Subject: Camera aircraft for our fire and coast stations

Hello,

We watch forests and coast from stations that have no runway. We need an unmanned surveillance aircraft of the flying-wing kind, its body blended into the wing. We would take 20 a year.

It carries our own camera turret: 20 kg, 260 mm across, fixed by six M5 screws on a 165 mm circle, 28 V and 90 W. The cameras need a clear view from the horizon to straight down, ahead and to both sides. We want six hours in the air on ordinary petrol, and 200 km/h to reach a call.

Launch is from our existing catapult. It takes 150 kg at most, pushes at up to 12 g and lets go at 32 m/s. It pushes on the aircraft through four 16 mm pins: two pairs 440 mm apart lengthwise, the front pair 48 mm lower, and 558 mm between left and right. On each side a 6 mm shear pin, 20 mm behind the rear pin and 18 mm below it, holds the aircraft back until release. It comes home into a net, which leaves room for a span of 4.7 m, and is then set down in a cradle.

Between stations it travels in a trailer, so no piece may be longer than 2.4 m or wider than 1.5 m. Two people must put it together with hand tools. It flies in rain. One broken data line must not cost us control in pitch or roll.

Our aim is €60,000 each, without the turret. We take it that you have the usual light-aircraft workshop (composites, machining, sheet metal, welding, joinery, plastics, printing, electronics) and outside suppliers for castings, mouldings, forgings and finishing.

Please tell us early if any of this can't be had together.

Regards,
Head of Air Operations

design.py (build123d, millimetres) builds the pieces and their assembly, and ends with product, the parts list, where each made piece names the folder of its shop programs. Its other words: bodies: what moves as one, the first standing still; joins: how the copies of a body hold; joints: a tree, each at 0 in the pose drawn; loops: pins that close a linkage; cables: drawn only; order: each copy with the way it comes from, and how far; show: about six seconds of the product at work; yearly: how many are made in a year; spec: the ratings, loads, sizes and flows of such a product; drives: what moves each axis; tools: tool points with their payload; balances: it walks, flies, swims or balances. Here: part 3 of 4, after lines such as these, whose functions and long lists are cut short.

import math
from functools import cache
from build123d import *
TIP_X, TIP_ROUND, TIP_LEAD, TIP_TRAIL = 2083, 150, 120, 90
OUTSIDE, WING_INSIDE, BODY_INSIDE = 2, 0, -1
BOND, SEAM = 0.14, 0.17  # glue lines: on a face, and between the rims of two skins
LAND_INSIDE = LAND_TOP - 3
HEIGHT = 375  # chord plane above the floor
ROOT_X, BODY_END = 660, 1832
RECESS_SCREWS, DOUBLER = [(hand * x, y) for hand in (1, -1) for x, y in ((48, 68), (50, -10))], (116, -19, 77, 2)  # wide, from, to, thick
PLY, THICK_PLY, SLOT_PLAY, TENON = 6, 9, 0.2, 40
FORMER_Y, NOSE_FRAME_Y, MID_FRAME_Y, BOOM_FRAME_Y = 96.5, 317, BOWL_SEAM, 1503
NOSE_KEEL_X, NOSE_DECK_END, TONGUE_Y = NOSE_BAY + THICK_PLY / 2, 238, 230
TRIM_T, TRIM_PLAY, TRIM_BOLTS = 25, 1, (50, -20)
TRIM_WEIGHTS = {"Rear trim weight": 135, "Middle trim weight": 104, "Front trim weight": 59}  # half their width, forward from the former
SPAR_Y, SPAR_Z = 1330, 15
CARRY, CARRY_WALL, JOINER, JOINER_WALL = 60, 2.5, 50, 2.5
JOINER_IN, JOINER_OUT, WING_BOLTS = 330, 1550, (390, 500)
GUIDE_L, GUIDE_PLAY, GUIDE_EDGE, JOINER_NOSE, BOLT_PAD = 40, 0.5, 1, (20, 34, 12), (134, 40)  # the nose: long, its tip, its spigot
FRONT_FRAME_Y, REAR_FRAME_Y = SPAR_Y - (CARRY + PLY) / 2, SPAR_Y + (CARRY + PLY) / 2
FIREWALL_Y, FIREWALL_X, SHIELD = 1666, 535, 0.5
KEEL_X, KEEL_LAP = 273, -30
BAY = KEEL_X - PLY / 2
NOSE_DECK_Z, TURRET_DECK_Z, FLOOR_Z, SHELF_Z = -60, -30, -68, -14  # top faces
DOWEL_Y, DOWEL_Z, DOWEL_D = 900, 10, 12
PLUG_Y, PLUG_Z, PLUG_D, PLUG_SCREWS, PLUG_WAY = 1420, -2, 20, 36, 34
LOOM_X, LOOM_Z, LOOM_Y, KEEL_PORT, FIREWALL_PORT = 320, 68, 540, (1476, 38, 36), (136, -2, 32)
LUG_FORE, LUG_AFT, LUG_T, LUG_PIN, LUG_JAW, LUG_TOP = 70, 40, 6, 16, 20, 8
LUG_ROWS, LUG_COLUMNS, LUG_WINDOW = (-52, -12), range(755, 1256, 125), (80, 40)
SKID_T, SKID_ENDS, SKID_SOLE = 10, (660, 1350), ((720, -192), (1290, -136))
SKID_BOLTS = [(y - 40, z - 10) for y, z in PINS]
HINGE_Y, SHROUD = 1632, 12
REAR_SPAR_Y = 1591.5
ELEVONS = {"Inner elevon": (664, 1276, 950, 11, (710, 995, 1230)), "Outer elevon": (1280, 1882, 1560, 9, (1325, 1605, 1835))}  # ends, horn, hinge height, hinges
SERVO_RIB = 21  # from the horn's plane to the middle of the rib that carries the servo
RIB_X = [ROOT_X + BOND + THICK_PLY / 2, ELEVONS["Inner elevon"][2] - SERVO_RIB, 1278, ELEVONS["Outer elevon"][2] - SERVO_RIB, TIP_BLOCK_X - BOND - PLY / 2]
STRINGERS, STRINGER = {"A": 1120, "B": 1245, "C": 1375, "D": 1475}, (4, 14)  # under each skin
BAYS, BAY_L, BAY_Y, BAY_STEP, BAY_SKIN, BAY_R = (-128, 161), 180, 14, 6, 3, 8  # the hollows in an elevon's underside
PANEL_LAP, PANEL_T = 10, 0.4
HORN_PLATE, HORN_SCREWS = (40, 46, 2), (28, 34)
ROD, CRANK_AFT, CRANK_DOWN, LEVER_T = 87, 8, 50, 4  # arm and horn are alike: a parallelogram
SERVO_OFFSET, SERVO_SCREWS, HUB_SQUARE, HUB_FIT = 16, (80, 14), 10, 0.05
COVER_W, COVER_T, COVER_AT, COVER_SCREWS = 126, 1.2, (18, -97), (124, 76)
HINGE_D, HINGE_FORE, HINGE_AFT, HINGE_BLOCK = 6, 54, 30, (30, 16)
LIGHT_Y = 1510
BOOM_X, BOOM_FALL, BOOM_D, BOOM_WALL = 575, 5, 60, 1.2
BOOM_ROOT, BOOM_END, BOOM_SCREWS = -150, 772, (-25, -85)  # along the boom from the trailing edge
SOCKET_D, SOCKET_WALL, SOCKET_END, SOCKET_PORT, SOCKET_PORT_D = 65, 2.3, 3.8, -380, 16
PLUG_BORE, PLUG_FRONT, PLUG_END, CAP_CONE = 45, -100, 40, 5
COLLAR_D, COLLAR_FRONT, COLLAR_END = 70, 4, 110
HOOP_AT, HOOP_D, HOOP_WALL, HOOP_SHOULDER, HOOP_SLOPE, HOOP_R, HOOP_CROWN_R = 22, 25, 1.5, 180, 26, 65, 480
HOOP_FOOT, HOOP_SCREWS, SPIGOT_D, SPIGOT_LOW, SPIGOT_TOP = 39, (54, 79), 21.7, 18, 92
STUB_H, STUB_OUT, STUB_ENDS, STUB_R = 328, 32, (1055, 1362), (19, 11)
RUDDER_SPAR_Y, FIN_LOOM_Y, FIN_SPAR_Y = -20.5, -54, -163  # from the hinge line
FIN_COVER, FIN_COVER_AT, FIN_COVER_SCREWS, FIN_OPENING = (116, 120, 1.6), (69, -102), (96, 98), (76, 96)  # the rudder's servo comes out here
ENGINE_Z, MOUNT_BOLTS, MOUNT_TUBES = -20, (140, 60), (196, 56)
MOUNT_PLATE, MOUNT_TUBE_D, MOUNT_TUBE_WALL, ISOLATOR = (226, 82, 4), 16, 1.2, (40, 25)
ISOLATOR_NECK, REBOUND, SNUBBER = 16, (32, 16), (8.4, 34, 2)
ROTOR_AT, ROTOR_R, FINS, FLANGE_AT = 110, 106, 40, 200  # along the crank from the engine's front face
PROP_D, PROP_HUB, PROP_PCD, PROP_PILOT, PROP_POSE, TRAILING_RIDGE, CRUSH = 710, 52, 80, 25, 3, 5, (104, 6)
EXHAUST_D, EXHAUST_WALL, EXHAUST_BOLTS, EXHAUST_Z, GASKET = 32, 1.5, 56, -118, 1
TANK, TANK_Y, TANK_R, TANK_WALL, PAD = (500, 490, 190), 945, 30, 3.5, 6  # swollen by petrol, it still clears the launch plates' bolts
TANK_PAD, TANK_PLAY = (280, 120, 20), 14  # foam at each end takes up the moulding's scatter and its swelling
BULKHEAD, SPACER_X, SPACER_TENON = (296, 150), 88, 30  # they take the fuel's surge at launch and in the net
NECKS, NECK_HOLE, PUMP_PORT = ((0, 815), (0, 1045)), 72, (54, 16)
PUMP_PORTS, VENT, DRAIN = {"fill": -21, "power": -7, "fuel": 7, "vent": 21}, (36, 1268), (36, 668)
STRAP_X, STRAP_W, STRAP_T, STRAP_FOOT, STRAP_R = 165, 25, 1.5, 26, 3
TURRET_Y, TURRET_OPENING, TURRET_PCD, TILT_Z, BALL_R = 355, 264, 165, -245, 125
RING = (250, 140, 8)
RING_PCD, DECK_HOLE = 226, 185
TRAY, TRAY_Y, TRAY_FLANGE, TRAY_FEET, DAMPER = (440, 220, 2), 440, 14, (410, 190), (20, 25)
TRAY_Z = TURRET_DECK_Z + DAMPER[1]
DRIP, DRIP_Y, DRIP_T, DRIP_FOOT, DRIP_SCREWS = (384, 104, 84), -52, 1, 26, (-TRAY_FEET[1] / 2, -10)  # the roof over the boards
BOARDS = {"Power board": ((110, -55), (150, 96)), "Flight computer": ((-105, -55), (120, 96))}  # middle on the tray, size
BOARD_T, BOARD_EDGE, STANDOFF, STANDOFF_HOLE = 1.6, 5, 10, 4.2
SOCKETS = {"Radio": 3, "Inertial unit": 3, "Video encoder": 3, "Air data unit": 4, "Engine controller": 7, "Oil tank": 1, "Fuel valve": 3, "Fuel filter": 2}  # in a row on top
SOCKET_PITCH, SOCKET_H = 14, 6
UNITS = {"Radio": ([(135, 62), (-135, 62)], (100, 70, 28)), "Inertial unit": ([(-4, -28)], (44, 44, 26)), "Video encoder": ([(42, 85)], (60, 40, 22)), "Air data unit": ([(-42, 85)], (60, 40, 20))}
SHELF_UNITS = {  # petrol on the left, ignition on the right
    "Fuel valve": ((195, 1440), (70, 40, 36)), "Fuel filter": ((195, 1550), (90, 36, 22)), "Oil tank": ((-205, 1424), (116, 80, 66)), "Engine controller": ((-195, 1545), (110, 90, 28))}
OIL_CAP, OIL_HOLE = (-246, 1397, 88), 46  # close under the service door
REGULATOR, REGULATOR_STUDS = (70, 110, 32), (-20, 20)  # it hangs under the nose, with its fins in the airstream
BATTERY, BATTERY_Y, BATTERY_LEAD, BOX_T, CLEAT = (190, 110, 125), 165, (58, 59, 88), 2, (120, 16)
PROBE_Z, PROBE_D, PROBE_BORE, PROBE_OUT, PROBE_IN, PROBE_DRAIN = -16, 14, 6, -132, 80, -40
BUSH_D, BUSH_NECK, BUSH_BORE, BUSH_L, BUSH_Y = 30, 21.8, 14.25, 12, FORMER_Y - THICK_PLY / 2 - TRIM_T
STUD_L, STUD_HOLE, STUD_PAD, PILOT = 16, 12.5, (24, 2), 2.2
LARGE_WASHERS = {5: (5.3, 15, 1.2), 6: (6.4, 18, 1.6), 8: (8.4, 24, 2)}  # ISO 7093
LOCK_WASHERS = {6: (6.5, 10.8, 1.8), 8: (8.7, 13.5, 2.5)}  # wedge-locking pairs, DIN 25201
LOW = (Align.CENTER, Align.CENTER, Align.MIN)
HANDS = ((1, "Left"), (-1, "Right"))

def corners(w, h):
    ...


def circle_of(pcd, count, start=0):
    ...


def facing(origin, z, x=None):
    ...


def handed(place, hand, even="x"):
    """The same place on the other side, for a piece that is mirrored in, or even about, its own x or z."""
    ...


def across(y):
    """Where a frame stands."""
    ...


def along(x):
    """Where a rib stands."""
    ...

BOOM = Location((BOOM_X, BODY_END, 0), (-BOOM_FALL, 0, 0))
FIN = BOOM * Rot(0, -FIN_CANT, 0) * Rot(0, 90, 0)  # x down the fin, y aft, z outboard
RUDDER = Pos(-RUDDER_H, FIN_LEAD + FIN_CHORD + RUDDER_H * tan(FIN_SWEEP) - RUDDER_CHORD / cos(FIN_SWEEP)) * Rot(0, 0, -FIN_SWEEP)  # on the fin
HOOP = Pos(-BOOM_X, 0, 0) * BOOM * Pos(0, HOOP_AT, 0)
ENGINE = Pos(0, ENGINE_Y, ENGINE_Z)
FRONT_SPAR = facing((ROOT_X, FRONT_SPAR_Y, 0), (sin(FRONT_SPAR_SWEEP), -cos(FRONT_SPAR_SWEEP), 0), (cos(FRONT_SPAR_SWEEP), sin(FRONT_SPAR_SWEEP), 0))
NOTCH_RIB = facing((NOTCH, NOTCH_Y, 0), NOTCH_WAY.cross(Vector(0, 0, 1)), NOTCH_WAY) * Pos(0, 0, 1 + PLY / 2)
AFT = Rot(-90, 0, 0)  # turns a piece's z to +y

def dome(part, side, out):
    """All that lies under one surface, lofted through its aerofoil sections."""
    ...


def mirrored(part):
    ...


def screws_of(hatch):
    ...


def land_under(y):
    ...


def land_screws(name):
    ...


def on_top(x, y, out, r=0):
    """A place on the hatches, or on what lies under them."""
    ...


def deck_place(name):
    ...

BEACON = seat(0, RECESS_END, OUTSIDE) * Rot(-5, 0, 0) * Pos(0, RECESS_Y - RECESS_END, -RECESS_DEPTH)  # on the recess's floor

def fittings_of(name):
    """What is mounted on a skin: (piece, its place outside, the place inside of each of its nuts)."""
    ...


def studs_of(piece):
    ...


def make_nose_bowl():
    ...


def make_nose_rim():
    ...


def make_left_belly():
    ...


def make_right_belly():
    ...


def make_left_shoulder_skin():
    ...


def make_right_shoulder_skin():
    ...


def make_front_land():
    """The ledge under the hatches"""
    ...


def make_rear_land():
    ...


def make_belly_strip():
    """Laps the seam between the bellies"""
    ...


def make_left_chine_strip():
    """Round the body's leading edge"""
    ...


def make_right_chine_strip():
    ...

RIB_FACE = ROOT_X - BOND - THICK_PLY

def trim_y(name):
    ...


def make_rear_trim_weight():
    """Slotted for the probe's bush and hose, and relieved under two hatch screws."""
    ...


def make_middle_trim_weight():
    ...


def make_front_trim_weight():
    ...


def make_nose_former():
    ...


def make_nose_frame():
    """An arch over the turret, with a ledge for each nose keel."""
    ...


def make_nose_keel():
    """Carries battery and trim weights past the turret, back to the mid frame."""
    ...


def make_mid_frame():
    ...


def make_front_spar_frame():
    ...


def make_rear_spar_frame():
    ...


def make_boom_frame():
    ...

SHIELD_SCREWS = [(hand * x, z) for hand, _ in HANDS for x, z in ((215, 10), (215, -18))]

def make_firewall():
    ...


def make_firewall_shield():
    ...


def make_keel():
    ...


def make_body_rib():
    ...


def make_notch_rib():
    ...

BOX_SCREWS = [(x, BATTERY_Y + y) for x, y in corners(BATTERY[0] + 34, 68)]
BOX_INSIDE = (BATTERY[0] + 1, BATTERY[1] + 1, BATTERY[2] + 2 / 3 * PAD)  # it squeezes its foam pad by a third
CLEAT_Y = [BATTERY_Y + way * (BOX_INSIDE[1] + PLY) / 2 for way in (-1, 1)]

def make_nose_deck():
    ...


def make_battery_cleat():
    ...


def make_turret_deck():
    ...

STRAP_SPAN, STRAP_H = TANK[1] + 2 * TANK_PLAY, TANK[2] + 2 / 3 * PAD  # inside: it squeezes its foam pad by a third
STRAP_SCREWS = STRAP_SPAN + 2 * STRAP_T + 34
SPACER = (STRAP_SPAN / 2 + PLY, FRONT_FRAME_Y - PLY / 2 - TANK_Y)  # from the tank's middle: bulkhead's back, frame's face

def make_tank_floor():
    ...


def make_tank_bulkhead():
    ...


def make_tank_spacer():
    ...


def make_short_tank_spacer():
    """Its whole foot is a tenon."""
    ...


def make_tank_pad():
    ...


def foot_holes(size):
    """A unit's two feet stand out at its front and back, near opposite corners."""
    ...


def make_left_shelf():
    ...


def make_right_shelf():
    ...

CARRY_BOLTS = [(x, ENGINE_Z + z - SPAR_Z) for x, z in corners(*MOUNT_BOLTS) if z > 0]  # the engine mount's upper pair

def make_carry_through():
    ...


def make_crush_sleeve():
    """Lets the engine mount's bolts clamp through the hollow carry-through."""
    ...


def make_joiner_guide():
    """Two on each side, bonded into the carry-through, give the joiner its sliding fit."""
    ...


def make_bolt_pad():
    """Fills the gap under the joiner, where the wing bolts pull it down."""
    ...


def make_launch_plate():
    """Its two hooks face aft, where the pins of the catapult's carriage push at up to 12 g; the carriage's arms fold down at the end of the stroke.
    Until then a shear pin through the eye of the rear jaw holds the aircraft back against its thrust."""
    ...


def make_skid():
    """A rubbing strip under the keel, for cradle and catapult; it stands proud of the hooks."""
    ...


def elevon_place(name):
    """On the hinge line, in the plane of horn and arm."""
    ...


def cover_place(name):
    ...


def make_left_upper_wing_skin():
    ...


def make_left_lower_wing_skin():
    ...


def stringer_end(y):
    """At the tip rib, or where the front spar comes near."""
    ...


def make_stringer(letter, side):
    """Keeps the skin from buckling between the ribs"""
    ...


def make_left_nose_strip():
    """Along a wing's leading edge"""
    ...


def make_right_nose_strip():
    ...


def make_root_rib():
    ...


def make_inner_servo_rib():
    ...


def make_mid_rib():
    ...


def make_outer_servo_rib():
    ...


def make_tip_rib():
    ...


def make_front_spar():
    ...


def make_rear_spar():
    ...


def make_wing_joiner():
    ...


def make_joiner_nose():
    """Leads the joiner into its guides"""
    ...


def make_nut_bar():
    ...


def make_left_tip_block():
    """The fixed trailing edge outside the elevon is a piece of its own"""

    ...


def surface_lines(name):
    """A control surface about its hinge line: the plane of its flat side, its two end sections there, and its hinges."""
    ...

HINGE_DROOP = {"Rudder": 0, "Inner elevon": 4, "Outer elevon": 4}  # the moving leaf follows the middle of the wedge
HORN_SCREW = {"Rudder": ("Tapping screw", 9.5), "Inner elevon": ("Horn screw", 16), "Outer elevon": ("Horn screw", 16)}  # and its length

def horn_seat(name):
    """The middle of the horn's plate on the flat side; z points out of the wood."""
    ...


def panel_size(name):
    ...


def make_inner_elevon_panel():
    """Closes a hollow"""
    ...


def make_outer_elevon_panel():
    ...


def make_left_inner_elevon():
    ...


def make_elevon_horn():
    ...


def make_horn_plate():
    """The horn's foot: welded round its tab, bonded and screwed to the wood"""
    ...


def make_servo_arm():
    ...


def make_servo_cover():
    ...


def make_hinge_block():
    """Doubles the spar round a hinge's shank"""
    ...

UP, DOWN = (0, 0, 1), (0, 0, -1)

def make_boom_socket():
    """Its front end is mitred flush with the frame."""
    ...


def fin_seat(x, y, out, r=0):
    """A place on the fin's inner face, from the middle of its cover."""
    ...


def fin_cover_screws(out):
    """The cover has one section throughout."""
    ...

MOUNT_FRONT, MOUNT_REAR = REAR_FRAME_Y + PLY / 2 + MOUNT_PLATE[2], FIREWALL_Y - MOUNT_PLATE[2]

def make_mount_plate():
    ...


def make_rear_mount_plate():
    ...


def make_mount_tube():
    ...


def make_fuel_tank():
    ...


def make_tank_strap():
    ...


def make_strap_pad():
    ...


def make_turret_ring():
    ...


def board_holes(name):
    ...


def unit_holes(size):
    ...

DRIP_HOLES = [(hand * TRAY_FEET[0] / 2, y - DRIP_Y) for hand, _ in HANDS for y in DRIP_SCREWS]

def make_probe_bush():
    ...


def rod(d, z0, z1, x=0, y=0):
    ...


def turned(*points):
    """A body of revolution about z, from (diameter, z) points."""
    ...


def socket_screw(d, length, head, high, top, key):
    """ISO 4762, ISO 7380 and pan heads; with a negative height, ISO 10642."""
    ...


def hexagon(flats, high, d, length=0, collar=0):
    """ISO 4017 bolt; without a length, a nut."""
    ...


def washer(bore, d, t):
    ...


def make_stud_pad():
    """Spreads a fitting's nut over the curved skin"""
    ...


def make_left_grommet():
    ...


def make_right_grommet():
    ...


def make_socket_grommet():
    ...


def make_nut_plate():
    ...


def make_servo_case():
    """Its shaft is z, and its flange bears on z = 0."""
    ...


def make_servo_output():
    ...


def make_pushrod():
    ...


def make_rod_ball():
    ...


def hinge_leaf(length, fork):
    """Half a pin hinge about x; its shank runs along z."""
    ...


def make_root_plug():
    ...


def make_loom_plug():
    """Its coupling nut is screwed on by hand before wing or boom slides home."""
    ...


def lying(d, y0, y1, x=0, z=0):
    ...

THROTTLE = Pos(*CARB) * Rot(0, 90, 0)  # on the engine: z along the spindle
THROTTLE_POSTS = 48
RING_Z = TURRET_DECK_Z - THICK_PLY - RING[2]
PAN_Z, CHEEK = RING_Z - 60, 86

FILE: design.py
def make_turret_base():
    with BuildPart() as p:
        add(turned((80.1, PAN_Z), (220, PAN_Z), (220, RING_Z), (RING[1] - 0.4, RING_Z), (RING[1] - 0.4, RING_Z + 5), (28, RING_Z + 5), (28, RING_Z + 24), (0, RING_Z + 24), (0, PAN_Z + 30), (80.1, PAN_Z + 30)))
        add([rod(5, RING_Z - 12, RING_Z, x, y) for x, y in circle_of(TURRET_PCD, 6)], mode=Mode.SUBTRACT)
    return p.part


def make_turret_yoke():
    with BuildPart() as p:
        add(rod(2 * BALL_R + 6, TILT_Z, PAN_Z - 1))
        with Locations((0, 0, TILT_Z)):
            Sphere(BALL_R + 3, arc_size2=0, align=(Align.CENTER, Align.CENTER, Align.MAX))
            Cylinder(BALL_R + 2, 2 * CHEEK, rotation=(0, 90, 0), mode=Mode.SUBTRACT)
            Cylinder(25.05, 2 * CHEEK + 40, rotation=(0, 90, 0), mode=Mode.SUBTRACT)
        with Locations((0, 0, TILT_Z - 65)):
            Box(2 * CHEEK, 300, 270, mode=Mode.SUBTRACT)
        add(rod(80, PAN_Z - 1, PAN_Z + 30))
    return p.part


def make_turret_ball():
    with BuildPart() as p:
        Sphere(BALL_R, rotation=(0, 90, 0))
        Box(2 * CHEEK - 2, 300, 300, mode=Mode.INTERSECT)
        Cylinder(25, 2 * CHEEK + 40, rotation=(0, 90, 0))
        add([lying(d, -BALL_R, -BALL_R + 28, x, z) for d, x, z in ((70, -32, 8), (52, 38, 16), (26, 22, -38))], mode=Mode.SUBTRACT)  # thermal, day and range finder windows
    return p.part


def sockets(name):
    return [(SOCKET_PITCH * (k - (SOCKETS[name] - 1) / 2), 0) for k in range(SOCKETS[name])]


def tray_unit(name):
    size = UNITS[name][1]
    with BuildPart() as p:
        Box(*size, align=LOW)
        fillet(p.edges().filter_by(Axis.Z), 3)
        add([rod(3, 0, 8, x, y) for x, y in unit_holes(size)], mode=Mode.SUBTRACT)
        add([rod(11, size[2], size[2] + SOCKET_H, x, y) for x, y in sockets(name)])
    return p.part


def shelf_unit(name):
    size = SHELF_UNITS[name][1]
    with BuildPart() as p:
        Box(*size, align=LOW)
        fillet(p.edges().filter_by(Axis.Z), 6)
        with BuildSketch(), Locations(foot_holes(size)):
            RectangleRounded(14, 17, 3)
            Circle(2.25, mode=Mode.SUBTRACT)
        extrude(amount=2)
        add([rod(11, size[2], size[2] + SOCKET_H, x, y) for x, y in sockets(name)])
        if name == "Oil tank":
            x, y, top = Vector(OIL_CAP) - Vector(*SHELF_UNITS[name][0], SHELF_Z)
            add([rod(22, size[2], top - 10, x, y), rod(28, top - 10, top, x, y)])  # filler neck and cap
    return p.part


def make_battery():
    with BuildPart() as p:
        Box(*BATTERY, align=LOW)
        fillet(p.edges(), 4)
        add(lying(14, 0, BATTERY_LEAD[1], *BATTERY_LEAD[::2]))
    return p.part


def make_tank_neck():
    return turned((64, -TANK_WALL), (NECK_HOLE - 0.2, -TANK_WALL), (NECK_HOLE - 0.2, 0), (96, 0), (96, 4), (76, 4), (76, 20), (64, 20))


def tank_cap(pump):
    with BuildPart() as p:
        add(turned((0, 20), (76, 20), (76, 7), (86, 7), (86, 23), (83, 25), (0, 25)))
        if pump:
            add([rod(60, -TANK[2] + 10, 20), *(lying(11, 34, PUMP_PORT[0], x, PUMP_PORT[1]) for x in PUMP_PORTS.values())])
            add(turned((60.1, 7), (76, 7), (76, 20), (60.1, 20)), mode=Mode.SUBTRACT)
    return p.part


def fitting(name):
    """What stands on the skin, bedded in sealant, on its M12 x 1 stud."""
    with BuildPart() as p:
        if name == "Blade antenna":
            with BuildSketch():
                SlotOverall(76, 16, rotation=90)
            with BuildSketch(Plane.XY.offset(22)), Locations((0, 10)):
                SlotOverall(46, 6, rotation=90)
            loft()
        elif name == "Oblong antenna":
            with BuildSketch():
                RectangleRounded(84, 122, 32)
            extrude(amount=11)
            with Locations((0, 4)):
                Cylinder(32, 27, align=LOW)
            fillet([e for e in p.edges().filter_by(Plane.XY) if e.center().Z > 1 and (e.center().Z > 20 or e.bounding_box().diagonal < 80)], 5)
        elif name == "Regulator":
            w, d, high = REGULATOR
            Box(w, d, 12, align=LOW)
            with GridLocations((w - 3) / 6, 0, 7, 1):
                Box(3, d, high, align=LOW)
        else:
            base, foot, d, high, r = {"Round antenna": (90, 0, 90, 18, 10), "Nose dome": (80, 6, 56, 36, 24), "Beacon": (92, 5, 66, 40, 26), "Stop switch": (20, 0, 20, 7, 3),
                                      "Master switch": (18, 2, 12, 12, 3), "Charge socket": (18, 2, 16, 10, 2), "Static port": (30, 0, 30, 1.5, 1), "Vent mast": (24, 3, 10, 40, 1),
                                      "Fuelling coupling": (28, 3, 20, 22, 2)}[name]
            Cylinder(d / 2, high, align=LOW)
            fillet(p.edges().sort_by(Axis.Z)[-1], r)
            if foot:
                Cylinder(base / 2, foot, align=LOW)
        add([rod(12, -STUD_L, 0, 0, y) for y in studs_of(name)])
    return p.part


@cache
def make_left_tip_light():
    with BuildPart() as p:
        with Locations((TIP_X - 1, LIGHT_Y, 2)):
            Box(36, 112, 26)
        fillet(p.edges(), 9)
        for side in (1, -1):
            add(dome("wing", side, OUTSIDE + BOND) & Solid.make_box(60, 140, 30, Plane((TIP_X - 30, LIGHT_Y - 70, min(30 * side, 0)))), mode=Mode.SUBTRACT)
    return p.part


def make_right_tip_light():
    return mirrored(make_left_tip_light())


# ================================================================ putting it together
# Lock nuts and nut plates lock themselves. Other threads in metal have lock washers or, where none is drawn, threadlocker.
PLACES, BODIES, JOINS, ORDER, JOINTS, LOOPS, DRIVES = {}, {"airframe": []}, [], [], [], [], []
FORE, BACK, LEFT, RIGHT = (0, -1, 0), (0, 1, 0), (1, 0, 0), (-1, 0, 0)
FLIP = Rot(180, 0, 0)


def numbers(v):
    return [round(c, 5) for c in v]


def world(point):
    return numbers(Vector(point) + Vector(0, 0, HEIGHT))


def way_of(place, way=UP):
    return (place * Pos(way)).position - place.position


def copy_of(piece, place, body=None, on=(), join="glue"):
    PLACES.setdefault(piece, []).append(place)
    name = f"{piece}-{len(PLACES[piece])}"
    if body:
        BODIES.setdefault(body, []).append(name)
    JOINS.extend([name, other, join] for other in on)
    return name


def put(steps, names, way, travel):
    steps.append({"put": list(names), "from": numbers(way), "travel": travel} if steps else {"put": list(names)})


def fit(steps, piece, place, way=None, travel=30, body=None, on=(), join="glue"):
    """One copy, in a step of its own; without a way, it comes along its own z."""
    name = copy_of(piece, place, body, on, join)
    put(steps, [name], way or way_of(place), travel)
    return name


def fit_group(steps, name, group, way, travel):
    steps.append({"group": name, "steps": group})
    put(steps, ["@" + name], way, travel)

def nut_plates(steps, places, on, way):
    put(steps, [copy_of("Nut plate", place, on=[on]) for place in places], way, 15)


def hinge(name, moves, place, on="airframe", way=LEFT, **more):
    JOINTS.append({"name": name, "type": "hinge", "on": on, "moves": moves, "at": world(place.position), "axis": numbers(way_of(place, way)), **more})


def fit_servo(steps, name, at):
    """at: from a place about the hinge line to the airframe."""
    flange = Pos(PLY / 2 - SERVO_RIB, -ROD, 0) * Rot(0, 90, 0)
    case, output = copy_of("Servo case", at(flange)), copy_of("Servo output", at(flange), name + " arm")
    put(steps, [case, output], way_of(at(flange)), 70)
    for x, y in corners(*SERVO_SCREWS[::-1]):
        fit(steps, "Tapping screw", at(flange * Pos(x, y - SERVO_OFFSET, 3)), travel=12)
    fit(steps, "Servo arm", at(Pos(0, -ROD, 0) * along(0), "z"), way_of(at(flange)), 10, name + " arm")
    fit(steps, "Large washer M5", at(flange * Pos(0, 0, 16 + LEVER_T)), travel=8, body=name + " arm")
    fit(steps, "Screw M5x16", at(flange * Pos(0, 0, 16 + LEVER_T + LARGE_WASHERS[5][2])), travel=18, body=name + " arm")
    DRIVES.append({"joint": name, "by": [case, output], "rated": 5.9, "peak": 19, "speed": 150, "brake": False})


def hinge_blocks(steps, kind, at, spar, spar_y):
    """Gives, for each hinge, the two pieces that its fixed shank is bonded into."""
    return [[spar, fit(steps, "Hinge block", at(Pos(x, spar_y - THICK_PLY, 0) * across(0)), travel=10, on=[spar])] for x in surface_lines(kind)[2]]


def fit_surface(steps, name, kind, piece, at, seats, swing):
    base, _, hinges = surface_lines(kind)
    group = []
    surface = fit(group, piece, at(base.location), body=name)
    for x, holders in zip(hinges, seats):
        leaf = at(Pos(x, 0, 0) * Rot(-HINGE_DROOP[kind], 0, 0) * AFT)
        put(group, [copy_of("Hinge leaf", leaf, name, [surface]), copy_of("Hinge fork", at(Pos(x, 0, 0) * Rot(90, 0, 0)), on=holders)], -way_of(leaf), 65)
    below, foot, welded = -way_of(at(base.location)), base.location * horn_seat(kind), []
    lever = fit(welded, "Rudder horn" if kind == "Rudder" else "Elevon horn", at(along(0), "z"), body=name, on=[surface])
    flange = fit(welded, "Horn plate", at(foot * Pos(0, 0, HORN_PLATE[2] / 2 + 0.1)), way_of(at(Pos())), 30, name, [lever], "weld")  # TIG fillet weld, on the outer side
    JOINS.append([flange, surface, "glue"])
    fit_group(group, name + " horn", welded, below, 25)
    for x, y in corners(*HORN_SCREWS):
        fit(group, HORN_SCREW[kind][0], at(foot * Pos(x, y, HORN_PLATE[2] + 0.1)), travel=20, body=name)
    for x in BAYS if kind in ELEVONS else ():
        fit(group, f"{kind} panel", at(base.location * Pos(x, BAY_Y - PANEL_LAP + panel_size(kind)[1] / 2, -PANEL_T / 2 - 0.1)), below, 10, name, [surface])
    fit_group(steps, name, group, way_of(at(Pos()), BACK), 90)
    eyes = [(Pos(LEVER_T / 2 + 4, CRANK_AFT - y, -CRANK_DOWN), body) for y, body in ((ROD, name + " arm"), (0, name))]
    link = [copy_of("Pushrod", at(eyes[0][0] * along(0), "z"), name + " rod"), *(copy_of("Rod ball", at(eye * Rot(0, 90, 0)), body) for eye, body in eyes)]
    put(steps, link, way_of(at(Rot(0, 90, 0))), 15)
    for eye, body in eyes:
        fit(steps, "Screw M4x20", at(eye * Pos(4, 0, 0) * Rot(0, 90, 0)), travel=24, body=body)
        fit(steps, "Lock nut M4", at(eye * Pos(-4 - LEVER_T, 0, 0) * Rot(0, -90, 0)), travel=10, body=body)
    hinge(name, name, at(Pos()), way=RIGHT, range=swing)
    hinge(name + " servo", name + " arm", at(Pos(0, -ROD, 0)), way=RIGHT)
    hinge(name + " rod end", name + " rod", at(eyes[0][0]), name + " arm", RIGHT)
    LOOPS.append({"between": [name + " rod", name], "at": world(at(eyes[1][0]).position), "axis": numbers(way_of(at(Pos()), RIGHT))})


def about(frame, hand):
    return lambda place, even="x": handed(frame * place, hand, even)


def bolt_through(steps, bolt, place, grip, d, under_head=False):
    """A bolt with its lock nut; a large washer lies on the plywood or plastic, and a plain one on the metal."""
    washers = [(f"Washer M{d}", 1.6), (f"Large washer M{d}", LARGE_WASHERS[d][2])]
    (head, a), (nut, b) = washers[::-1] if under_head else washers
    fit(steps, head, place, travel=8)
    fit(steps, bolt, place * Pos(0, 0, a), travel=grip + 24)
    fit(steps, nut, place * FLIP * Pos(0, 0, grip), travel=19)
    fit(steps, f"Lock nut M{d}", place * FLIP * Pos(0, 0, grip + b), travel=17)


def locked(steps, screw, place, d, travel=30, body=None):
    fit(steps, f"Lock washer M{d}", place, travel=travel, body=body)
    fit(steps, screw, place * Pos(0, 0, LOCK_WASHERS[d][2]), travel=travel, body=body)


def fit_plug(steps, place):
    """place: the face that the receptacle's flange bears on."""
    fit(steps, "Root plug", place, travel=30)
    for x, y in circle_of(PLUG_SCREWS, 2):
        fit(steps, "Tapping screw", place * Pos(x, y, 3), travel=12)
    fit(steps, "Loom plug", place, -way_of(place), 15)


def frame_up():
    """Keels, decks and frames slot together and are bonded."""
    keels = [fit(ORDER, "Keel", along(KEEL_X))]
    decks = [fit(ORDER, name, Pos(0, 0, z - t / 2), RIGHT, 20, on=keels) for name, z, t in (("Turret deck", TURRET_DECK_Z, THICK_PLY), ("Tank floor", FLOOR_Z, PLY))]
    keels.append(fit(ORDER, "Keel", along(-KEEL_X), RIGHT, 20, on=decks))
    for (hand, side), keel in zip(HANDS, keels):
        shelf = fit(ORDER, f"{side} shelf", Pos(0, 0, SHELF_Z - PLY / 2), (-hand, 0, 0), 20, on=[keel])
        nut_plates(ORDER, [Pos(x + a, y + b, SHELF_Z - PLY) * FLIP for (x, y), size in SHELF_UNITS.values() if x * hand > 0 for a, b in foot_holes(size)], shelf, DOWN)
    nut_plates(ORDER, [Pos(x, TRAY_Y + y, TURRET_DECK_Z - THICK_PLY) * FLIP for x, y in corners(*TRAY_FEET)], decks[0], DOWN)
    nut_plates(ORDER, [Pos(x, TANK_Y + y, FLOOR_Z - PLY) * FLIP for x, y in corners(2 * STRAP_X, STRAP_SCREWS)], decks[1], DOWN)
    frames = [fit(ORDER, name, across(y), UP, 330, on=[*keels, *meets]) for name, y, meets in
              (("Nose frame", NOSE_FRAME_Y, decks[:1]), ("Mid frame", MID_FRAME_Y, decks), ("Front spar frame", FRONT_FRAME_Y, decks[1:]), ("Rear spar frame", REAR_FRAME_Y, []))]
    fit(ORDER, "Turret ring", Pos(0, TURRET_Y, RING_Z + RING[2] / 2), DOWN, 150)
    for x, y in circle_of(RING_PCD, 6):
        fit(ORDER, "Large washer M5", Pos(x, TURRET_Y + y, TURRET_DECK_Z))
        fit(ORDER, "Screw M5x16", Pos(x, TURRET_Y + y, TURRET_DECK_Z + LARGE_WASHERS[5][2]))
    group = []
    box = fit(group, "Carry through", Pos(0, SPAR_Y, SPAR_Z), on=frames[2:])
    put(group, [copy_of("Crush sleeve", Pos(x, SPAR_Y, SPAR_Z + z), on=[box]) for x, z in CARRY_BOLTS], BACK, CARRY + 10)
    for hand, _ in HANDS:
        out, reach = (hand, 0, 0), ROOT_X - JOINER_IN + 10
        fit(group, "Joiner guide", facing((hand * JOINER_IN, SPAR_Y, SPAR_Z), out, BACK), travel=reach, on=[box])
        fit(group, "Bolt pad", Pos(hand * sum(WING_BOLTS) / 2, SPAR_Y, SPAR_Z - ((CARRY + JOINER) / 2 - CARRY_WALL) / 2), out, reach, on=[box])
        fit(group, "Joiner guide", facing((hand * (ROOT_X - BOND - GUIDE_L), SPAR_Y, SPAR_Z), out, BACK), travel=GUIDE_L + 10, on=[box])
    fit_group(ORDER, "carry-through", group, UP, 140)
    for name, turn, spacer, frame in (("fore tank stop", 180, "Short tank spacer", frames[1]), ("aft tank stop", 0, "Tank spacer", frames[2])):
        group, place = [], Pos(0, TANK_Y, FLOOR_Z) * Rot(0, 0, turn)
        wall = fit(group, "Tank bulkhead", place * across(SPACER[0] - PLY / 2), on=decks[1:])
        put(group, [copy_of(spacer, place * along(x), on=[wall, decks[1], frame]) for x in (-SPACER_X, SPACER_X)], way_of(place, BACK), 15)
        fit(group, "Tank pad", place * Pos(0, 0, BULKHEAD[1] - TANK_PAD[1] / 2) * across(SPACER[0] - PLY - TANK_PAD[2] / 2), travel=15, on=[wall])
        fit_group(ORDER, name, group, UP, 280)
    fit(ORDER, "Firewall", across(FIREWALL_Y + THICK_PLY / 2), BACK, 20, on=keels)
    build_nose([*frames[:2], decks[0]])
    for (hand, side), keel in zip(HANDS, keels):
        web = fit(ORDER, "Boom frame", handed(across(BOOM_FRAME_Y), hand, "z"), UP, 120, on=[keel])
        fit(ORDER, "Body rib", along(hand * (RIB_FACE + THICK_PLY / 2)), (hand, 0, 0), 20, on=[*frames[2:], web, "Carry through-1"])
        fit(ORDER, "Boom socket", handed(BOOM, hand), way_of(BOOM, BACK), 490, on=[frames[3], web])
        fit(ORDER, "Socket grommet", handed(BOOM * facing((4 - SOCKET_D / 2, SOCKET_PORT, 0), RIGHT, BACK), hand), travel=12)
        fit(ORDER, "Launch plate", along(hand * (KEEL_X + (PLY + LUG_T) / 2)), (hand, 0, 0), 15, on=[keel])
        for y, z in ((y, z) for z in LUG_ROWS for y in LUG_COLUMNS):
            bolt_through(ORDER, "Bolt M8x30", facing((hand * BAY, y, z), (-hand, 0, 0)), PLY + LUG_T, 8, True)


def build_nose(frames):
    """Deck, keels and former are bonded aside, and slide in through the nose frame's arch."""
    steps = []
    floor = fit(steps, "Nose deck", Pos(0, 0, NOSE_DECK_Z - PLY / 2))
    nut_plates(steps, [Pos(x, y, NOSE_DECK_Z - PLY) * FLIP for x, y in BOX_SCREWS], floor, DOWN)
    put(steps, [copy_of("Battery cleat", Pos(0, 0, NOSE_DECK_Z) * across(y), on=[floor]) for y in CLEAT_Y], UP, 15)
    keels = [fit(steps, "Nose keel", along(hand * NOSE_KEEL_X), (hand, 0, 0), 20, on=[floor, *frames]) for hand, _ in HANDS]
    fit(steps, "Nose former", across(FORMER_Y), FORE, 20, on=[floor, *keels])
    fit_group(ORDER, "nose", steps, FORE, MID_FRAME_Y - TONGUE_Y + 20)
    steps, (rear, middle, front) = [], TRIM_WEIGHTS
    fit(ORDER, rear, across(trim_y(rear)), FORE, 30)
    weight = fit(steps, middle, across(trim_y(middle)))
    fit(steps, "Probe bush", Pos(0, BUSH_Y, PROBE_Z), BACK, 15, on=[weight])
    fit_group(ORDER, middle.lower(), steps, FORE, 30)
    fit(ORDER, front, across(trim_y(front)), FORE, 30)
    for hand, _ in HANDS:
        place = Pos(hand * TRIM_BOLTS[0], FORMER_Y + THICK_PLY / 2, TRIM_BOLTS[1]) * AFT
        fit(ORDER, "Large washer M8", place, travel=8)
        fit(ORDER, "Bolt M8x90", place * Pos(0, 0, LARGE_WASHERS[8][2]), travel=95)


def equip():
    """What is bolted to the frames before the shells close round it."""
    mount = []
    front = fit(mount, "Mount plate", Pos(0, 0, ENGINE_Z) * across(MOUNT_FRONT - MOUNT_PLATE[2] / 2))
    tubes = [fit(mount, "Mount tube", Pos(x, 0, ENGINE_Z + z), BACK, 20, on=[front], join="weld") for x, z in corners(*MOUNT_TUBES)]  # TIG fillet welds
    fit(mount, "Rear mount plate", Pos(0, 0, ENGINE_Z) * across(MOUNT_REAR + MOUNT_PLATE[2] / 2), BACK, 20, on=tubes, join="weld")
    fit_group(ORDER, "engine mount", mount, UP, 200)
    for x, z in corners(*MOUNT_BOLTS):
        bolt_through(ORDER, "Bolt M8x90" if z > 0 else "Bolt M8x25", Pos(x, MOUNT_FRONT, ENGINE_Z + z) * AFT, MOUNT_PLATE[2] + PLY + (CARRY + PLY) * (z > 0), 8)
    fit(ORDER, "Firewall shield", across(FIREWALL_Y + THICK_PLY + SHIELD / 2), BACK, 20)
    put(ORDER, [copy_of(f"{side} grommet", Pos(hand * FIREWALL_PORT[0], FIREWALL_Y, FIREWALL_PORT[1]) * AFT, on=["Firewall-1"], join="press") for hand, side in HANDS], BACK, 15)
    for x, z in SHIELD_SCREWS:
        fit(ORDER, "Tapping screw", Pos(x, FIREWALL_Y + THICK_PLY + SHIELD, z) * AFT, travel=12)
    for x, z in corners(*MOUNT_BOLTS):
        fit(ORDER, "Engine isolator", ENGINE * Pos(x, -ISOLATOR[1], z) * AFT, travel=40)
        fit(ORDER, "Rebound rubber", Pos(x, MOUNT_REAR, ENGINE_Z + z) * Rot(90, 0, 0), travel=25)
    for name, ((x, y), size) in SHELF_UNITS.items():
        fit(ORDER, name, Pos(x, y, SHELF_Z), travel=130)
        for a, b in foot_holes(size):
            fit(ORDER, "Screw M4x14", Pos(x + a, y + b, SHELF_Z + 2))


def fit_tank():
    """It goes in, and comes out, through the mid and tank hatches."""
    tank, top = [], FLOOR_Z + TANK[2]
    shell = fit(tank, "Fuel tank", Pos(0, TANK_Y, FLOOR_Z))
    for (x, y), cap in zip(NECKS, ("Filler cap", "Pump module")):
        fit(tank, "Tank neck", Pos(x, y, top), on=[shell], join="weld")  # a spin weld
        fit(tank, cap, Pos(x, y, top), travel=210)
    fit_group(ORDER, "tank", tank, UP, 280)
    for hand, side in HANDS:
        group, place = [], Pos(hand * STRAP_X, TANK_Y, FLOOR_Z) * Rot(0, 0, 90)
        strap = fit(group, "Tank strap", place)
        fit(group, "Strap pad", place * Pos(0, 0, STRAP_H - PAD / 2), DOWN, 200, on=[strap])
        fit_group(ORDER, f"{side} strap".lower(), group, UP, 260)
    for x, y in corners(2 * STRAP_X, STRAP_SCREWS):
        fit(ORDER, "Screw M4x14", Pos(x, TANK_Y + y, FLOOR_Z + STRAP_T))


def close_body():
    keels = ["Keel-1", "Keel-2"]
    bowl = fit_cover("Nose bowl", DOWN, ["Nose former-1", "Nose frame-1", "Mid frame-1", *keels])
    for k, (hand, side) in enumerate(HANDS, 1):
        belly = fit_cover(f"{side} belly", DOWN, [bowl, *["Belly strip-1"] * (hand < 0), "Mid frame-1", "Front spar frame-1", "Rear spar frame-1", "Firewall-1", f"Keel-{k}", f"Body rib-{k}", f"Boom socket-{k}"])
        fit(ORDER, "Notch rib", handed(NOTCH_RIB, hand, "z"), UP, 80, on=[belly])
        fit(ORDER, f"{side} chine strip", Pos(), UP, 200, on=[bowl, belly])
        fit(ORDER, "Skid", along(hand * (KEEL_X + (PLY - SKID_T) / 2)), DOWN, 80)
        for y, z in SKID_BOLTS:
            bolt_through(ORDER, "Bolt M6x30", facing((hand * (KEEL_X + PLY / 2 - SKID_T), y, z), (-hand, 0, 0)), LUG_T + SKID_T, 6, True)
    for name, frame in (("Front land", "Mid frame-1"), ("Rear land", "Firewall-1")):
        group = []
        fit_land(group, name, [*keels, frame])
        fit_group(ORDER, name.lower(), group, UP, 200)
    rim = fit(ORDER, "Nose rim", Pos(), UP, 200, on=[bowl, "Front land-1", "Left chine strip-1", "Right chine strip-1"])
    for k, (hand, side) in enumerate(HANDS, 1):
        fit_cover(f"{side} shoulder skin", UP, [rim, f"{side} belly-1", "Front land-1", "Rear land-1", "Front spar frame-1", "Rear spar frame-1", f"Body rib-{k}", f"Boom socket-{k}", f"{side} chine strip-1"])


def fit_land(steps, name, on=()):
    """The hatches are bedded on a film of fuel-proof sealant, cured on the land against the waxed hatch; it is not drawn"""
    land = fit(steps, name, deck_place(name), on=on)
    nut_plates(steps, [on_top(x, y, LAND_INSIDE - 0.1, 8) * FLIP for x, y in land_screws(name)], land, DOWN)


def fit_cover(name, way=UP, on=()):
    """A hatch or skin, with what is mounted on it. Hatch screws take only 0.25 N m above their nut's running torque, so that their cones don't craze the PC."""
    steps, screws = [] if fittings_of(name) or name == "Tank hatch" else ORDER, [] if on else screws_of(name)
    if name == "Tank hatch":
        fit_land(steps, "Hatch bar")
    cover = fit(steps, name, deck_place(name), way, 200, on=on)
    if name == "Left belly":
        fit(steps, "Belly strip", Pos(), UP, 200, on=[cover])
    if name == "Turret hatch":
        under = BEACON * Pos(0, 0, BODY_INSIDE - OUTSIDE - DOUBLER[3] - 0.1)
        doubler = fit(steps, "Recess doubler", under * Pos(0, 0, DOUBLER[3] / 2), DOWN, on=[cover])
        nut_plates(steps, [under * Pos(at) * FLIP for at in RECESS_SCREWS], doubler, DOWN)
        put(steps, [copy_of("Hatch screw", BEACON * Pos(at)) for at in RECESS_SCREWS], way_of(BEACON), 16)
    for piece, outside, nuts in fittings_of(name):
        fit(steps, piece, outside)
        squeezed = 0.8 * STUD_PAD[1]
        for inside in nuts:
            for part, z in (("Stud pad", squeezed - STUD_PAD[1] / 2), ("Washer M12", squeezed), ("Thin nut M12", squeezed + 2.5)):
                fit(steps, part, inside * FLIP * Pos(0, 0, z))
    first = [at for at in screws if name == "Tank hatch" and land_under(at[1]) == "Hatch bar"]
    for x, y in first:
        fit(steps, "Hatch screw", on_top(x, y, OUTSIDE), travel=16)
    if steps is not ORDER:
        fit_group(ORDER, name.lower(), steps, way, 220)
    for x, y in (at for at in screws if at not in first):
        fit(ORDER, "Hatch screw", on_top(x, y, OUTSIDE), travel=16)
    return cover


def build_wing(hand, side):
    steps, out = [], (hand, 0, 0)
    joiner = fit(steps, "Wing joiner", Pos(0, SPAR_Y, SPAR_Z) * Rot(0, 0, 90 - 90 * hand))
    fit(steps, "Nut bar", Pos(hand * sum(WING_BOLTS) / 2, SPAR_Y, SPAR_Z - JOINER / 2 + JOINER_WALL), (-hand, 0, 0), 200, on=[joiner])
    ribs = [fit(steps, name, along(hand * x), out, JOINER_OUT - x + 20, on=[joiner]) for name, x in zip(("Root rib", "Inner servo rib", "Mid rib", "Outer servo rib"), RIB_X)]
    rear = fit(steps, "Rear spar", handed(across(REAR_SPAR_Y), hand, "z"), BACK, 20, on=ribs)
    ribs.append(fit(steps, "Tip rib", along(hand * RIB_X[4]), out, 20, on=[rear]))
    front = fit(steps, "Front spar", handed(FRONT_SPAR, hand, "z"), UP, 170)
    fit(steps, "Joiner nose", facing((hand * JOINER_IN, SPAR_Y, SPAR_Z), (-hand, 0, 0), BACK), on=[joiner])
    strip = fit(steps, f"{side} nose strip", Pos(), FORE, 40, on=ribs)
    stringers = {face: [fit(steps, f"{face} stringer {letter}", handed(across(y), hand, "z"), way, 60, on=[rib for rib, x in zip(ribs[1:4], RIB_X[1:4]) if x < stringer_end(y)])
                        for letter, y in STRINGERS.items()] for face, way in (("Upper", UP), ("Lower", DOWN))}
    fit(steps, "Dowel", facing((hand * (ROOT_X - 20), DOWEL_Y, DOWEL_Z), out), (-hand, 0, 0), 40, on=ribs[:1])
    fit_plug(steps, handed(facing((ROOT_X + BOND + THICK_PLY, PLUG_Y, PLUG_Z), LEFT, BACK), hand))
    seats = {kind: hinge_blocks(steps, kind, about(elevon_place(kind), hand), rear, REAR_SPAR_Y - HINGE_Y) for kind in ELEVONS}
    for kind in ELEVONS:
        fit_servo(steps, f"{side} {kind}".lower(), about(elevon_place(kind), hand))
    skin = []
    lower = fit(skin, f"{side} lower wing skin", Pos(), on=[*ribs, front, rear, strip, *stringers["Lower"]])
    covers = [handed(cover_place(kind), hand, "z") * (FLIP if hand < 0 else Pos()) for kind in ELEVONS]
    nut_plates(skin, [cover * Pos(x, y, WING_INSIDE - OUTSIDE - 0.2) * FLIP for cover in covers for x, y in corners(*COVER_SCREWS)], lower, UP)
    fit_group(steps, f"{side} lower skin".lower(), skin, DOWN, 100)
    block = fit(steps, f"{side} tip block", Pos(), UP, 60, on=[lower])
    upper = fit(steps, f"{side} upper wing skin", Pos(), UP, 150, on=[*ribs, front, rear, strip, *stringers["Upper"], lower, block])
    fit(steps, f"{side} tip light", Pos(), out, 40, on=[upper, lower])  # bedded in sealant
    for kind, cover in zip(ELEVONS, covers):
        fit(steps, "Servo cover", handed(cover_place(kind) * Pos(0, 0, COVER_T / 2), hand, "z"), way_of(cover), 50)
        for x, y in corners(*COVER_SCREWS):
            fit(steps, "Screw M4x10", cover * Pos(x, y, COVER_T), travel=14)
        fit_surface(steps, f"{side} {kind}".lower(), kind, f"{side} {kind.lower()}", about(elevon_place(kind), hand), seats[kind], [-30, 30 if kind == "Inner elevon" else 20])
    fit_group(ORDER, f"{side} wing".lower(), steps, out, ROOT_X - JOINER_IN + 40)
    for x in WING_BOLTS:
        locked(ORDER, "Wing bolt", Pos(hand * x, SPAR_Y, SPAR_Z - CARRY / 2) * FLIP, 8, 110)


def build_tail(hand, side):
    steps, frame, name = [], [], f"{side} rudder".lower()
    boom, fin, rudder = about(BOOM, hand), about(FIN, hand), about(FIN * RUDDER, hand)
    aft, outboard = way_of(BOOM, BACK), way_of(fin(Pos()))
    tube = fit(steps, "Boom", boom(Pos()))
    fit(steps, "Boom plug", boom(Pos()), -aft, 200, on=[tube])
    fit(steps, "Boom collar", boom(Pos()), -aft, 270, on=[tube])
    cap, end = [], Pos(0, BOOM_ROOT, 0) * AFT
    fit(cap, "Boom cap", boom(end), on=[tube])
    fit_plug(cap, boom(end * Pos(0, 0, THICK_PLY - CAP_CONE)))
    fit_group(steps, f"{side} boom cap".lower(), cap, -aft, 40)
    rib = fit(frame, "Fin rib", rudder(along(-SERVO_RIB), "z"))
    front = fit(frame, "Fin spar", rudder(across(FIN_SPAR_Y), "z"), way_of(rudder(Pos()), FORE), 15, on=[rib, tube])
    rear = fit(frame, "Rudder spar", rudder(across(RUDDER_SPAR_Y), "z"), way_of(rudder(Pos()), BACK), 15, on=[rib])
    seats = hinge_blocks(frame, "Rudder", rudder, rear, RUDDER_SPAR_Y)
    fit_servo(frame, name, rudder)
    fit_group(steps, f"{side} fin frame".lower(), frame, aft, 70)
    outer = fit(steps, f"{side} outer fin skin", fin(Pos()), outboard, 60, on=[tube, rib, front, rear])
    skin = []
    inner = fit(skin, f"{side} inner fin skin", fin(Pos()), on=[tube, outer, rib, front, rear])
    nut_plates(skin, [fin(fin_seat(x, y, WING_INSIDE - 0.1, 8) * FLIP) for x, y in corners(*FIN_COVER_SCREWS)], inner, outboard)
    fit_group(steps, f"{side} inner fin skin".lower(), skin, -outboard, 90)
    fit(steps, "Fin cover", rudder(Pos(FIN_COVER_AT)), -outboard, 15)
    for place in fin_cover_screws(OUTSIDE + 0.1 + FIN_COVER[2]):
        fit(steps, "Screw M4x10", fin(place), travel=14)
    fit(steps, "Fin tip plate", fin(Pos(0, 0, -STUB_OUT - 1.6), "z"), -outboard, 15, on=[inner])
    fit_surface(steps, name, "Rudder", f"{side} rudder", rudder, seats, [-20, 20])
    fit_group(ORDER, f"{side} tail".lower(), steps, aft, 210)
    for s in BOOM_SCREWS:
        fit(ORDER, "Screw M6x12", boom(Pos(0, s, -SOCKET_D / 2) * FLIP))
    fit(ORDER, "Hoop spigot", boom(Pos(0, HOOP_AT, 0)))
    fit(ORDER, "Screw M6x70", boom(Pos(0, HOOP_AT, -COLLAR_D / 2) * FLIP), travel=75)


def build_engine():
    steps, exhaust = [], []
    spindle, flange = ENGINE * THROTTLE, ENGINE * Pos(0, FLANGE_AT, 0) * AFT * Rot(0, 0, PROP_POSE - 90)
    engine, shaft, valve = copy_of("Engine", ENGINE), copy_of("Engine shaft", flange, "propeller"), copy_of("Throttle valve", spindle, "throttle")
    put(steps, [engine, shaft, valve], UP, 0)
    servo = [copy_of("Throttle servo", spindle * Pos(0, 0, 46)), copy_of("Throttle output", spindle * Pos(0, 0, 46), "throttle")]
    put(steps, servo, LEFT, 30)
    for d in (-THROTTLE_POSTS / 2, THROTTLE_POSTS / 2):
        fit(steps, "Screw M3x10", spindle * Pos(0, 10 + d, 48))
    port = ENGINE * Pos(0, ROTOR_AT, EXHAUST_Z - GASKET)
    fit(steps, "Exhaust gasket", port * Pos(0, 0, GASKET / 2), DOWN, 20)
    plate = fit(exhaust, "Exhaust flange", port * Pos(0, 0, -2))
    fit(exhaust, "Exhaust pipe", port * Pos(0, 0, -4), DOWN, 20, on=[plate], join="weld")  # TIG fillet weld
    fit_group(steps, "exhaust", exhaust, DOWN, 20)
    for x, y in circle_of(EXHAUST_BOLTS, 2, 90):
        locked(steps, "Screw M6x16", port * Pos(x, y, -4) * FLIP, 6)
    fit_group(ORDER, "engine", steps, BACK, 200)
    for x, z in corners(*MOUNT_BOLTS):
        place = Pos(x, MOUNT_REAR - REBOUND[1], ENGINE_Z + z) * Rot(90, 0, 0)
        for piece, on, back in (("Snubbing washer", 0, 30), ("Lock washer M8", SNUBBER[2], 30), ("Engine bolt", SNUBBER[2] + LOCK_WASHERS[8][2], 190)):
            ORDER.append({"put": [copy_of(piece, place * Pos(0, 0, on))], "path": [[0, -back, 0], [0, 0, 200]]})
    fit(ORDER, "Propeller", flange * Pos(0, 0, PROP_HUB / 2), travel=40, body="propeller")
    fit(ORDER, "Crush plate", flange * Pos(0, 0, PROP_HUB + CRUSH[1] / 2), body="propeller")
    for x, y in circle_of(PROP_PCD, 6):
        locked(ORDER, "Propeller bolt", flange * Pos(x, y, PROP_HUB + CRUSH[1]), 8, 75, "propeller")
    fit(ORDER, "Guard hoop", HOOP, travel=70)
    for x, z in ((hand * BOOM_X, z) for hand, _ in HANDS for z in HOOP_SCREWS):
        fit(ORDER, "Screw M6x16", HOOP * Pos(x, HOOP_D / 2, z) * AFT)
    hinge("propeller", "propeller", flange, way=UP)
    hinge("throttle", "throttle", spindle, way=UP, range=[0, 80])
    DRIVES.append({"joint": "propeller", "by": [engine, shaft], "rated": 38, "peak": 42, "speed": 42000, "brake": False})  # 28 kW at 7000 rpm; a ground starter turns it over by the hub
    DRIVES.append({"joint": "throttle", "by": servo, "rated": 1, "peak": 2, "speed": 160, "brake": False})


def fit_out():
    """The turret goes in from below and the probe from the front; avionics, battery and tank go in through the hatches."""
    axis, ball = Pos(0, TURRET_Y, 0), Pos(0, TURRET_Y, TILT_Z)
    turret = [copy_of("Turret base", axis), copy_of("Turret yoke", axis, "turret yoke"), copy_of("Turret ball", ball, "turret ball")]
    put(ORDER, turret, DOWN, 190)
    for x, y in circle_of(TURRET_PCD, 6):
        fit(ORDER, "Screw M5x16", Pos(x, TURRET_Y + y, RING_Z + RING[2]))
    hinge("pan", "turret yoke", ball, way=UP)
    hinge("tilt", "turret ball", ball, "turret yoke", RIGHT, range=[-110, 10])
    DRIVES.extend({"joint": joint, "by": turret[k : k + 2], "rated": 2, "peak": 4, "speed": 90, "brake": False} for k, joint in enumerate(("pan", "tilt")))
    for x, y in corners(*TRAY_FEET):
        fit(ORDER, "Tray damper", Pos(x, TRAY_Y + y, TURRET_DECK_Z))
    steps, tray = [], Pos(0, TRAY_Y, TRAY_Z)
    sheet = fit(steps, "Avionics tray", tray)
    for name, (at, _) in BOARDS.items():
        put(steps, [copy_of("Standoff", tray * Pos(at) * Pos(hole), on=[sheet], join="press") for hole in board_holes(name)], DOWN, 15)  # self-clinching
        fit(steps, name, tray * Pos(*at, STANDOFF))
        put(steps, [copy_of("Screw M3x6", tray * Pos(at) * Pos(*hole, STANDOFF + BOARD_T)) for hole in board_holes(name)], UP, 12)
    for name, (places, size) in UNITS.items():
        put(steps, [copy_of(name, tray * Pos(*at, TRAY[2])) for at in places], UP, 20)
        put(steps, [copy_of("Screw M3x6", tray * Pos(at) * Pos(hole) * FLIP) for at in places for hole in unit_holes(size)], DOWN, 12)
    nut_plates(steps, [tray * Pos(x, y + DRIP_Y) * FLIP for x, y in DRIP_HOLES[1::2]], sheet, DOWN)
    fit_group(ORDER, "avionics", steps, UP, 220)
    fit(ORDER, "Drip cover", tray * Pos(0, DRIP_Y, TRAY[2]), travel=220)
    screws = [*((x, y + DRIP_Y, DRIP_T) for x, y in DRIP_HOLES), *((x, y, 0) for x, y in corners(*TRAY_FEET) if y > 0)]
    put(ORDER, [copy_of("Screw M4x10", tray * Pos(x, y, TRAY[2] + z)) for x, y, z in screws], UP, 15)
    fit(ORDER, "Pitot probe", Pos(0, 0, PROBE_Z), FORE, 100)
    fit(ORDER, "Set screw", Pos(0, BUSH_Y + BUSH_L / 2, PROBE_Z + PROBE_D / 2 + 8), travel=10)
    fit(ORDER, "Battery", Pos(0, BATTERY_Y, NOSE_DECK_Z), travel=200)
    steps = []
    box = fit(steps, "Battery box", Pos(0, BATTERY_Y, NOSE_DECK_Z))
    fit(steps, "Battery pad", Pos(0, BATTERY_Y, NOSE_DECK_Z + BOX_INSIDE[2] - PAD / 2), DOWN, 140, on=[box])
    fit_group(ORDER, "battery box", steps, UP, 200)
    put(ORDER, [copy_of("Screw M4x14", Pos(x, y, NOSE_DECK_Z + BOX_T)) for x, y in BOX_SCREWS], UP, 20)
    fit_tank()
    for name in ("Nose hatch", "Turret hatch", "Tank hatch", "Mid hatch", "Cowl strip", "Rear hatch", "Service door"):
        fit_cover(name)


def assemble():
    frame_up()
    equip()
    close_body()
    for hand, side in HANDS:
        build_wing(hand, side)
        build_tail(hand, side)
    build_engine()
    fit_out()


def copies(piece, shape):
    return [Pos(0, 0, HEIGHT) * place * shape for place in PLACES[piece]]


assemble()

if __name__ == "__main__":
    assembly = Compound(children=[
        *copies("Keel", make_keel()),  # Keel
        *copies("Turret deck", make_turret_deck()),  # Turret deck
        *copies("Tank floor", make_tank_floor()),  # Tank floor
        *copies("Left shelf", make_left_shelf()),  # Left shelf
        *copies("Nut plate", make_nut_plate()),  # Nut plate
        *copies("Right shelf", make_right_shelf()),  # Right shelf
        *copies("Nose frame", make_nose_frame()),  # Nose frame
        *copies("Mid frame", make_mid_frame()),  # Mid frame
        *copies("Front spar frame", make_front_spar_frame()),  # Front spar frame
        *copies("Rear spar frame", make_rear_spar_frame()),  # Rear spar frame
        *copies("Carry through", make_carry_through()),  # Carry through
        *copies("Crush sleeve", make_crush_sleeve()),  # Crush sleeve
        *copies("Joiner guide", make_joiner_guide()),  # Joiner guide
        *copies("Bolt pad", make_bolt_pad()),  # Bolt pad
        *copies("Tank bulkhead", make_tank_bulkhead()),  # Tank bulkhead
        *copies("Tank spacer", make_tank_spacer()),  # Tank spacer
        *copies("Short tank spacer", make_short_tank_spacer()),  # Short tank spacer
        *copies("Tank pad", make_tank_pad()),  # Tank pad
        *copies("Firewall", make_firewall()),  # Firewall
        *copies("Nose deck", make_nose_deck()),  # Nose deck
        *copies("Battery cleat", make_battery_cleat()),  # Battery cleat
        *copies("Nose former", make_nose_former()),  # Nose former
        *copies("Nose keel", make_nose_keel()),  # Nose keel

        *copies("Rear trim weight", make_rear_trim_weight()),  # Rear trim weight
        *copies("Middle trim weight", make_middle_trim_weight()),  # Middle trim weight
        *copies("Front trim weight", make_front_trim_weight()),  # Front trim weight
        *copies("Probe bush", make_probe_bush()),  # Probe bush
        *copies("Boom frame", make_boom_frame()),  # Boom frame
        *copies("Body rib", make_body_rib()),  # Body rib
        *copies("Root plug", make_root_plug()),  # Root plug
        *copies("Loom plug", make_loom_plug()),  # Loom plug
        *copies("Tapping screw", socket_screw(2.9, 9.5, 5.5, 2.4, 3.6, 2)),  # Tapping screw
        *copies("Boom socket", make_boom_socket()),  # Boom socket
        *copies("Socket grommet", make_socket_grommet()),  # Socket grommet
        *copies("Launch plate", make_launch_plate()),  # Launch plate
        *copies("Bolt M8x30", hexagon(13, 5.3, 8, 30)),  # Bolt M8x30
        *copies("Large washer M6", washer(*LARGE_WASHERS[6])),  # Large washer M6
        *copies("Washer M6", washer(6.4, 12, 1.6)),  # Washer M6
        *copies("Lock nut M6", hexagon(10, 5.2, 6, collar=7)),  # Lock nut M6
        *copies("Mount plate", make_mount_plate()),  # Mount plate
        *copies("Mount tube", make_mount_tube()),  # Mount tube
        *copies("Rear mount plate", make_rear_mount_plate()),  # Rear mount plate
        *copies("Washer M8", washer(8.4, 16, 1.6)),  # Washer M8
        *copies("Bolt M8x25", hexagon(13, 5.3, 8, 25)),  # Bolt M8x25
        *copies("Large washer M8", washer(*LARGE_WASHERS[8])),  # Large washer M8
        *copies("Lock nut M8", hexagon(13, 6.8, 8, collar=9.2)),  # Lock nut M8
        *copies("Bolt M8x90", hexagon(13, 5.3, 8, 90)),  # Bolt M8x90
        *copies("Firewall shield", make_firewall_shield()),  # Firewall shield
        *copies("Left grommet", make_left_grommet()),  # Left grommet
        *copies("Right grommet", make_right_grommet()),  # Right grommet
        *copies("Turret ring", make_turret_ring()),  # Turret ring
        *copies("Large washer M5", washer(*LARGE_WASHERS[5])),  # Large washer M5
        *copies("Screw M5x16", socket_screw(5, 16, 8.5, 5, 7.7, 4)),  # Screw M5x16
        *copies("Engine controller", shelf_unit("Engine controller")),  # Engine controller
        *copies("Screw M4x14", socket_screw(4, 14, 7.6, 2.2, 3.2, 2.5)),  # Screw M4x14
        *copies("Oil tank", shelf_unit("Oil tank")),  # Oil tank
        *copies("Fuel valve", shelf_unit("Fuel valve")),  # Fuel valve
        *copies("Fuel filter", shelf_unit("Fuel filter")),  # Fuel filter
        *copies("Fuel tank", make_fuel_tank()),  # Fuel tank
        *copies("Tank neck", make_tank_neck()),  # Tank neck
        *copies("Filler cap", tank_cap(False)),  # Filler cap
        *copies("Pump module", tank_cap(True)),  # Pump module
        *copies("Tank strap", make_tank_strap()),  # Tank strap
        *copies("Strap pad", make_strap_pad()),  # Strap pad
        *copies("Nose bowl", make_nose_bowl()),  # Nose bowl
        *copies("Regulator", fitting("Regulator")),  # Regulator
        *copies("Belly strip", make_belly_strip()),  # Belly strip
        *copies("Left belly", make_left_belly()),  # Left belly
        *copies("Vent mast", fitting("Vent mast")),  # Vent mast
        *copies("Static port", fitting("Static port")),  # Static port
        *copies("Left chine strip", make_left_chine_strip()),  # Left chine strip
        *copies("Right chine strip", make_right_chine_strip()),  # Right chine strip
        *copies("Notch rib", make_notch_rib()),  # Notch rib
        *copies("Skid", make_skid()),  # Skid
        *copies("Bolt M6x30", hexagon(10, 4, 6, 30)),  # Bolt M6x30
        *copies("Right belly", make_right_belly()),  # Right belly
        *copies("Fuelling coupling", fitting("Fuelling coupling")),  # Fuelling coupling
        *copies("Front land", make_front_land()),  # Front land
        *copies("Rear land", make_rear_land()),  # Rear land
        *copies("Nose rim", make_nose_rim()),  # Nose rim
        *copies("Left shoulder skin", make_left_shoulder_skin()),  # Left shoulder skin
        *copies("Oblong antenna", fitting("Oblong antenna")),  # Oblong antenna
        *copies("Stud pad", make_stud_pad()),  # Stud pad
        *copies("Washer M12", washer(13, 24, 2.5)),  # Washer M12
        *copies("Thin nut M12", hexagon(18, 6, 12)),  # Thin nut M12
        *copies("Right shoulder skin", make_right_shoulder_skin()),  # Right shoulder skin
        *copies("Round antenna", fitting("Round antenna")),  # Round antenna
        *copies("Wing joiner", make_wing_joiner()),  # Wing joiner
        *copies("Nut bar", make_nut_bar()),  # Nut bar
        *copies("Root rib", make_root_rib()),  # Root rib
        *copies("Inner servo rib", make_inner_servo_rib()),  # Inner servo rib
        *copies("Mid rib", make_mid_rib()),  # Mid rib
        *copies("Outer servo rib", make_outer_servo_rib()),  # Outer servo rib
        *copies("Rear spar", make_rear_spar()),  # Rear spar
        *copies("Tip rib", make_tip_rib()),  # Tip rib
        *copies("Front spar", make_front_spar()),  # Front spar
        *copies("Joiner nose", make_joiner_nose()),  # Joiner nose
        *copies("Left nose strip", make_left_nose_strip()),  # Left nose strip
        *copies("Right nose strip", make_right_nose_strip()),  # Right nose strip
        *copies("Upper stringer A", make_stringer("A", 1)),  # Upper stringer A
        *copies("Upper stringer B", make_stringer("B", 1)),  # Upper stringer B
        *copies("Upper stringer C", make_stringer("C", 1)),  # Upper stringer C
        *copies("Upper stringer D", make_stringer("D", 1)),  # Upper stringer D
        *copies("Lower stringer A", make_stringer("A", -1)),  # Lower stringer A
        *copies("Lower stringer B", make_stringer("B", -1)),  # Lower stringer B
        *copies("Lower stringer C", make_stringer("C", -1)),  # Lower stringer C
        *copies("Lower stringer D", make_stringer("D", -1)),  # Lower stringer D
        *copies("Dowel", turned((0, 0), (9.6, 0), (12, 1.2), (12, 38.8), (9.6, 40), (0, 40))),  # Dowel
        *copies("Hinge block", make_hinge_block()),  # Hinge block
        *copies("Servo case", make_servo_case()),  # Servo case
        *copies("Servo output", make_servo_output()),  # Servo output
        *copies("Servo arm", make_servo_arm()),  # Servo arm
        *copies("Screw M3x10", socket_screw(3, 10, 5.7, 1.65, 2.6, 2)),  # Screw M3x10
        *copies("Left lower wing skin", make_left_lower_wing_skin()),  # Left lower wing skin
        *copies("Left tip block", make_left_tip_block()),  # Left tip block
        *copies("Left upper wing skin", make_left_upper_wing_skin()),  # Left upper wing skin
        *copies("Left tip light", make_left_tip_light()),  # Left tip light
        *copies("Servo cover", make_servo_cover()),  # Servo cover
        *copies("Screw M4x10", socket_screw(4, 10, 7.6, 2.2, 3.2, 2.5)),  # Screw M4x10
        *copies("Left inner elevon", make_left_inner_elevon()),  # Left inner elevon
        *copies("Hinge leaf", hinge_leaf(HINGE_AFT, False)),  # Hinge leaf
        *copies("Hinge fork", hinge_leaf(HINGE_FORE, True)),  # Hinge fork
        *copies("Elevon horn", make_elevon_horn()),  # Elevon horn
        *copies("Horn plate", make_horn_plate()),  # Horn plate
        *copies("Horn screw", socket_screw(2.9, 16, 5.5, 2.4, 3.6, 2)),  # Horn screw
        *copies("Inner elevon panel", make_inner_elevon_panel()),  # Inner elevon panel
        *copies("Outer elevon panel", make_outer_elevon_panel()),  # Outer elevon panel
        *copies("Pushrod", make_pushrod()),  # Pushrod
        *copies("Rod ball", make_rod_ball()),  # Rod ball
        *copies("Screw M4x20", socket_screw(4, 20, 7, 4, 6.3, 3)),  # Screw M4x20
        *copies("Lock nut M4", hexagon(7, 3.2, 4, collar=5)),  # Lock nut M4
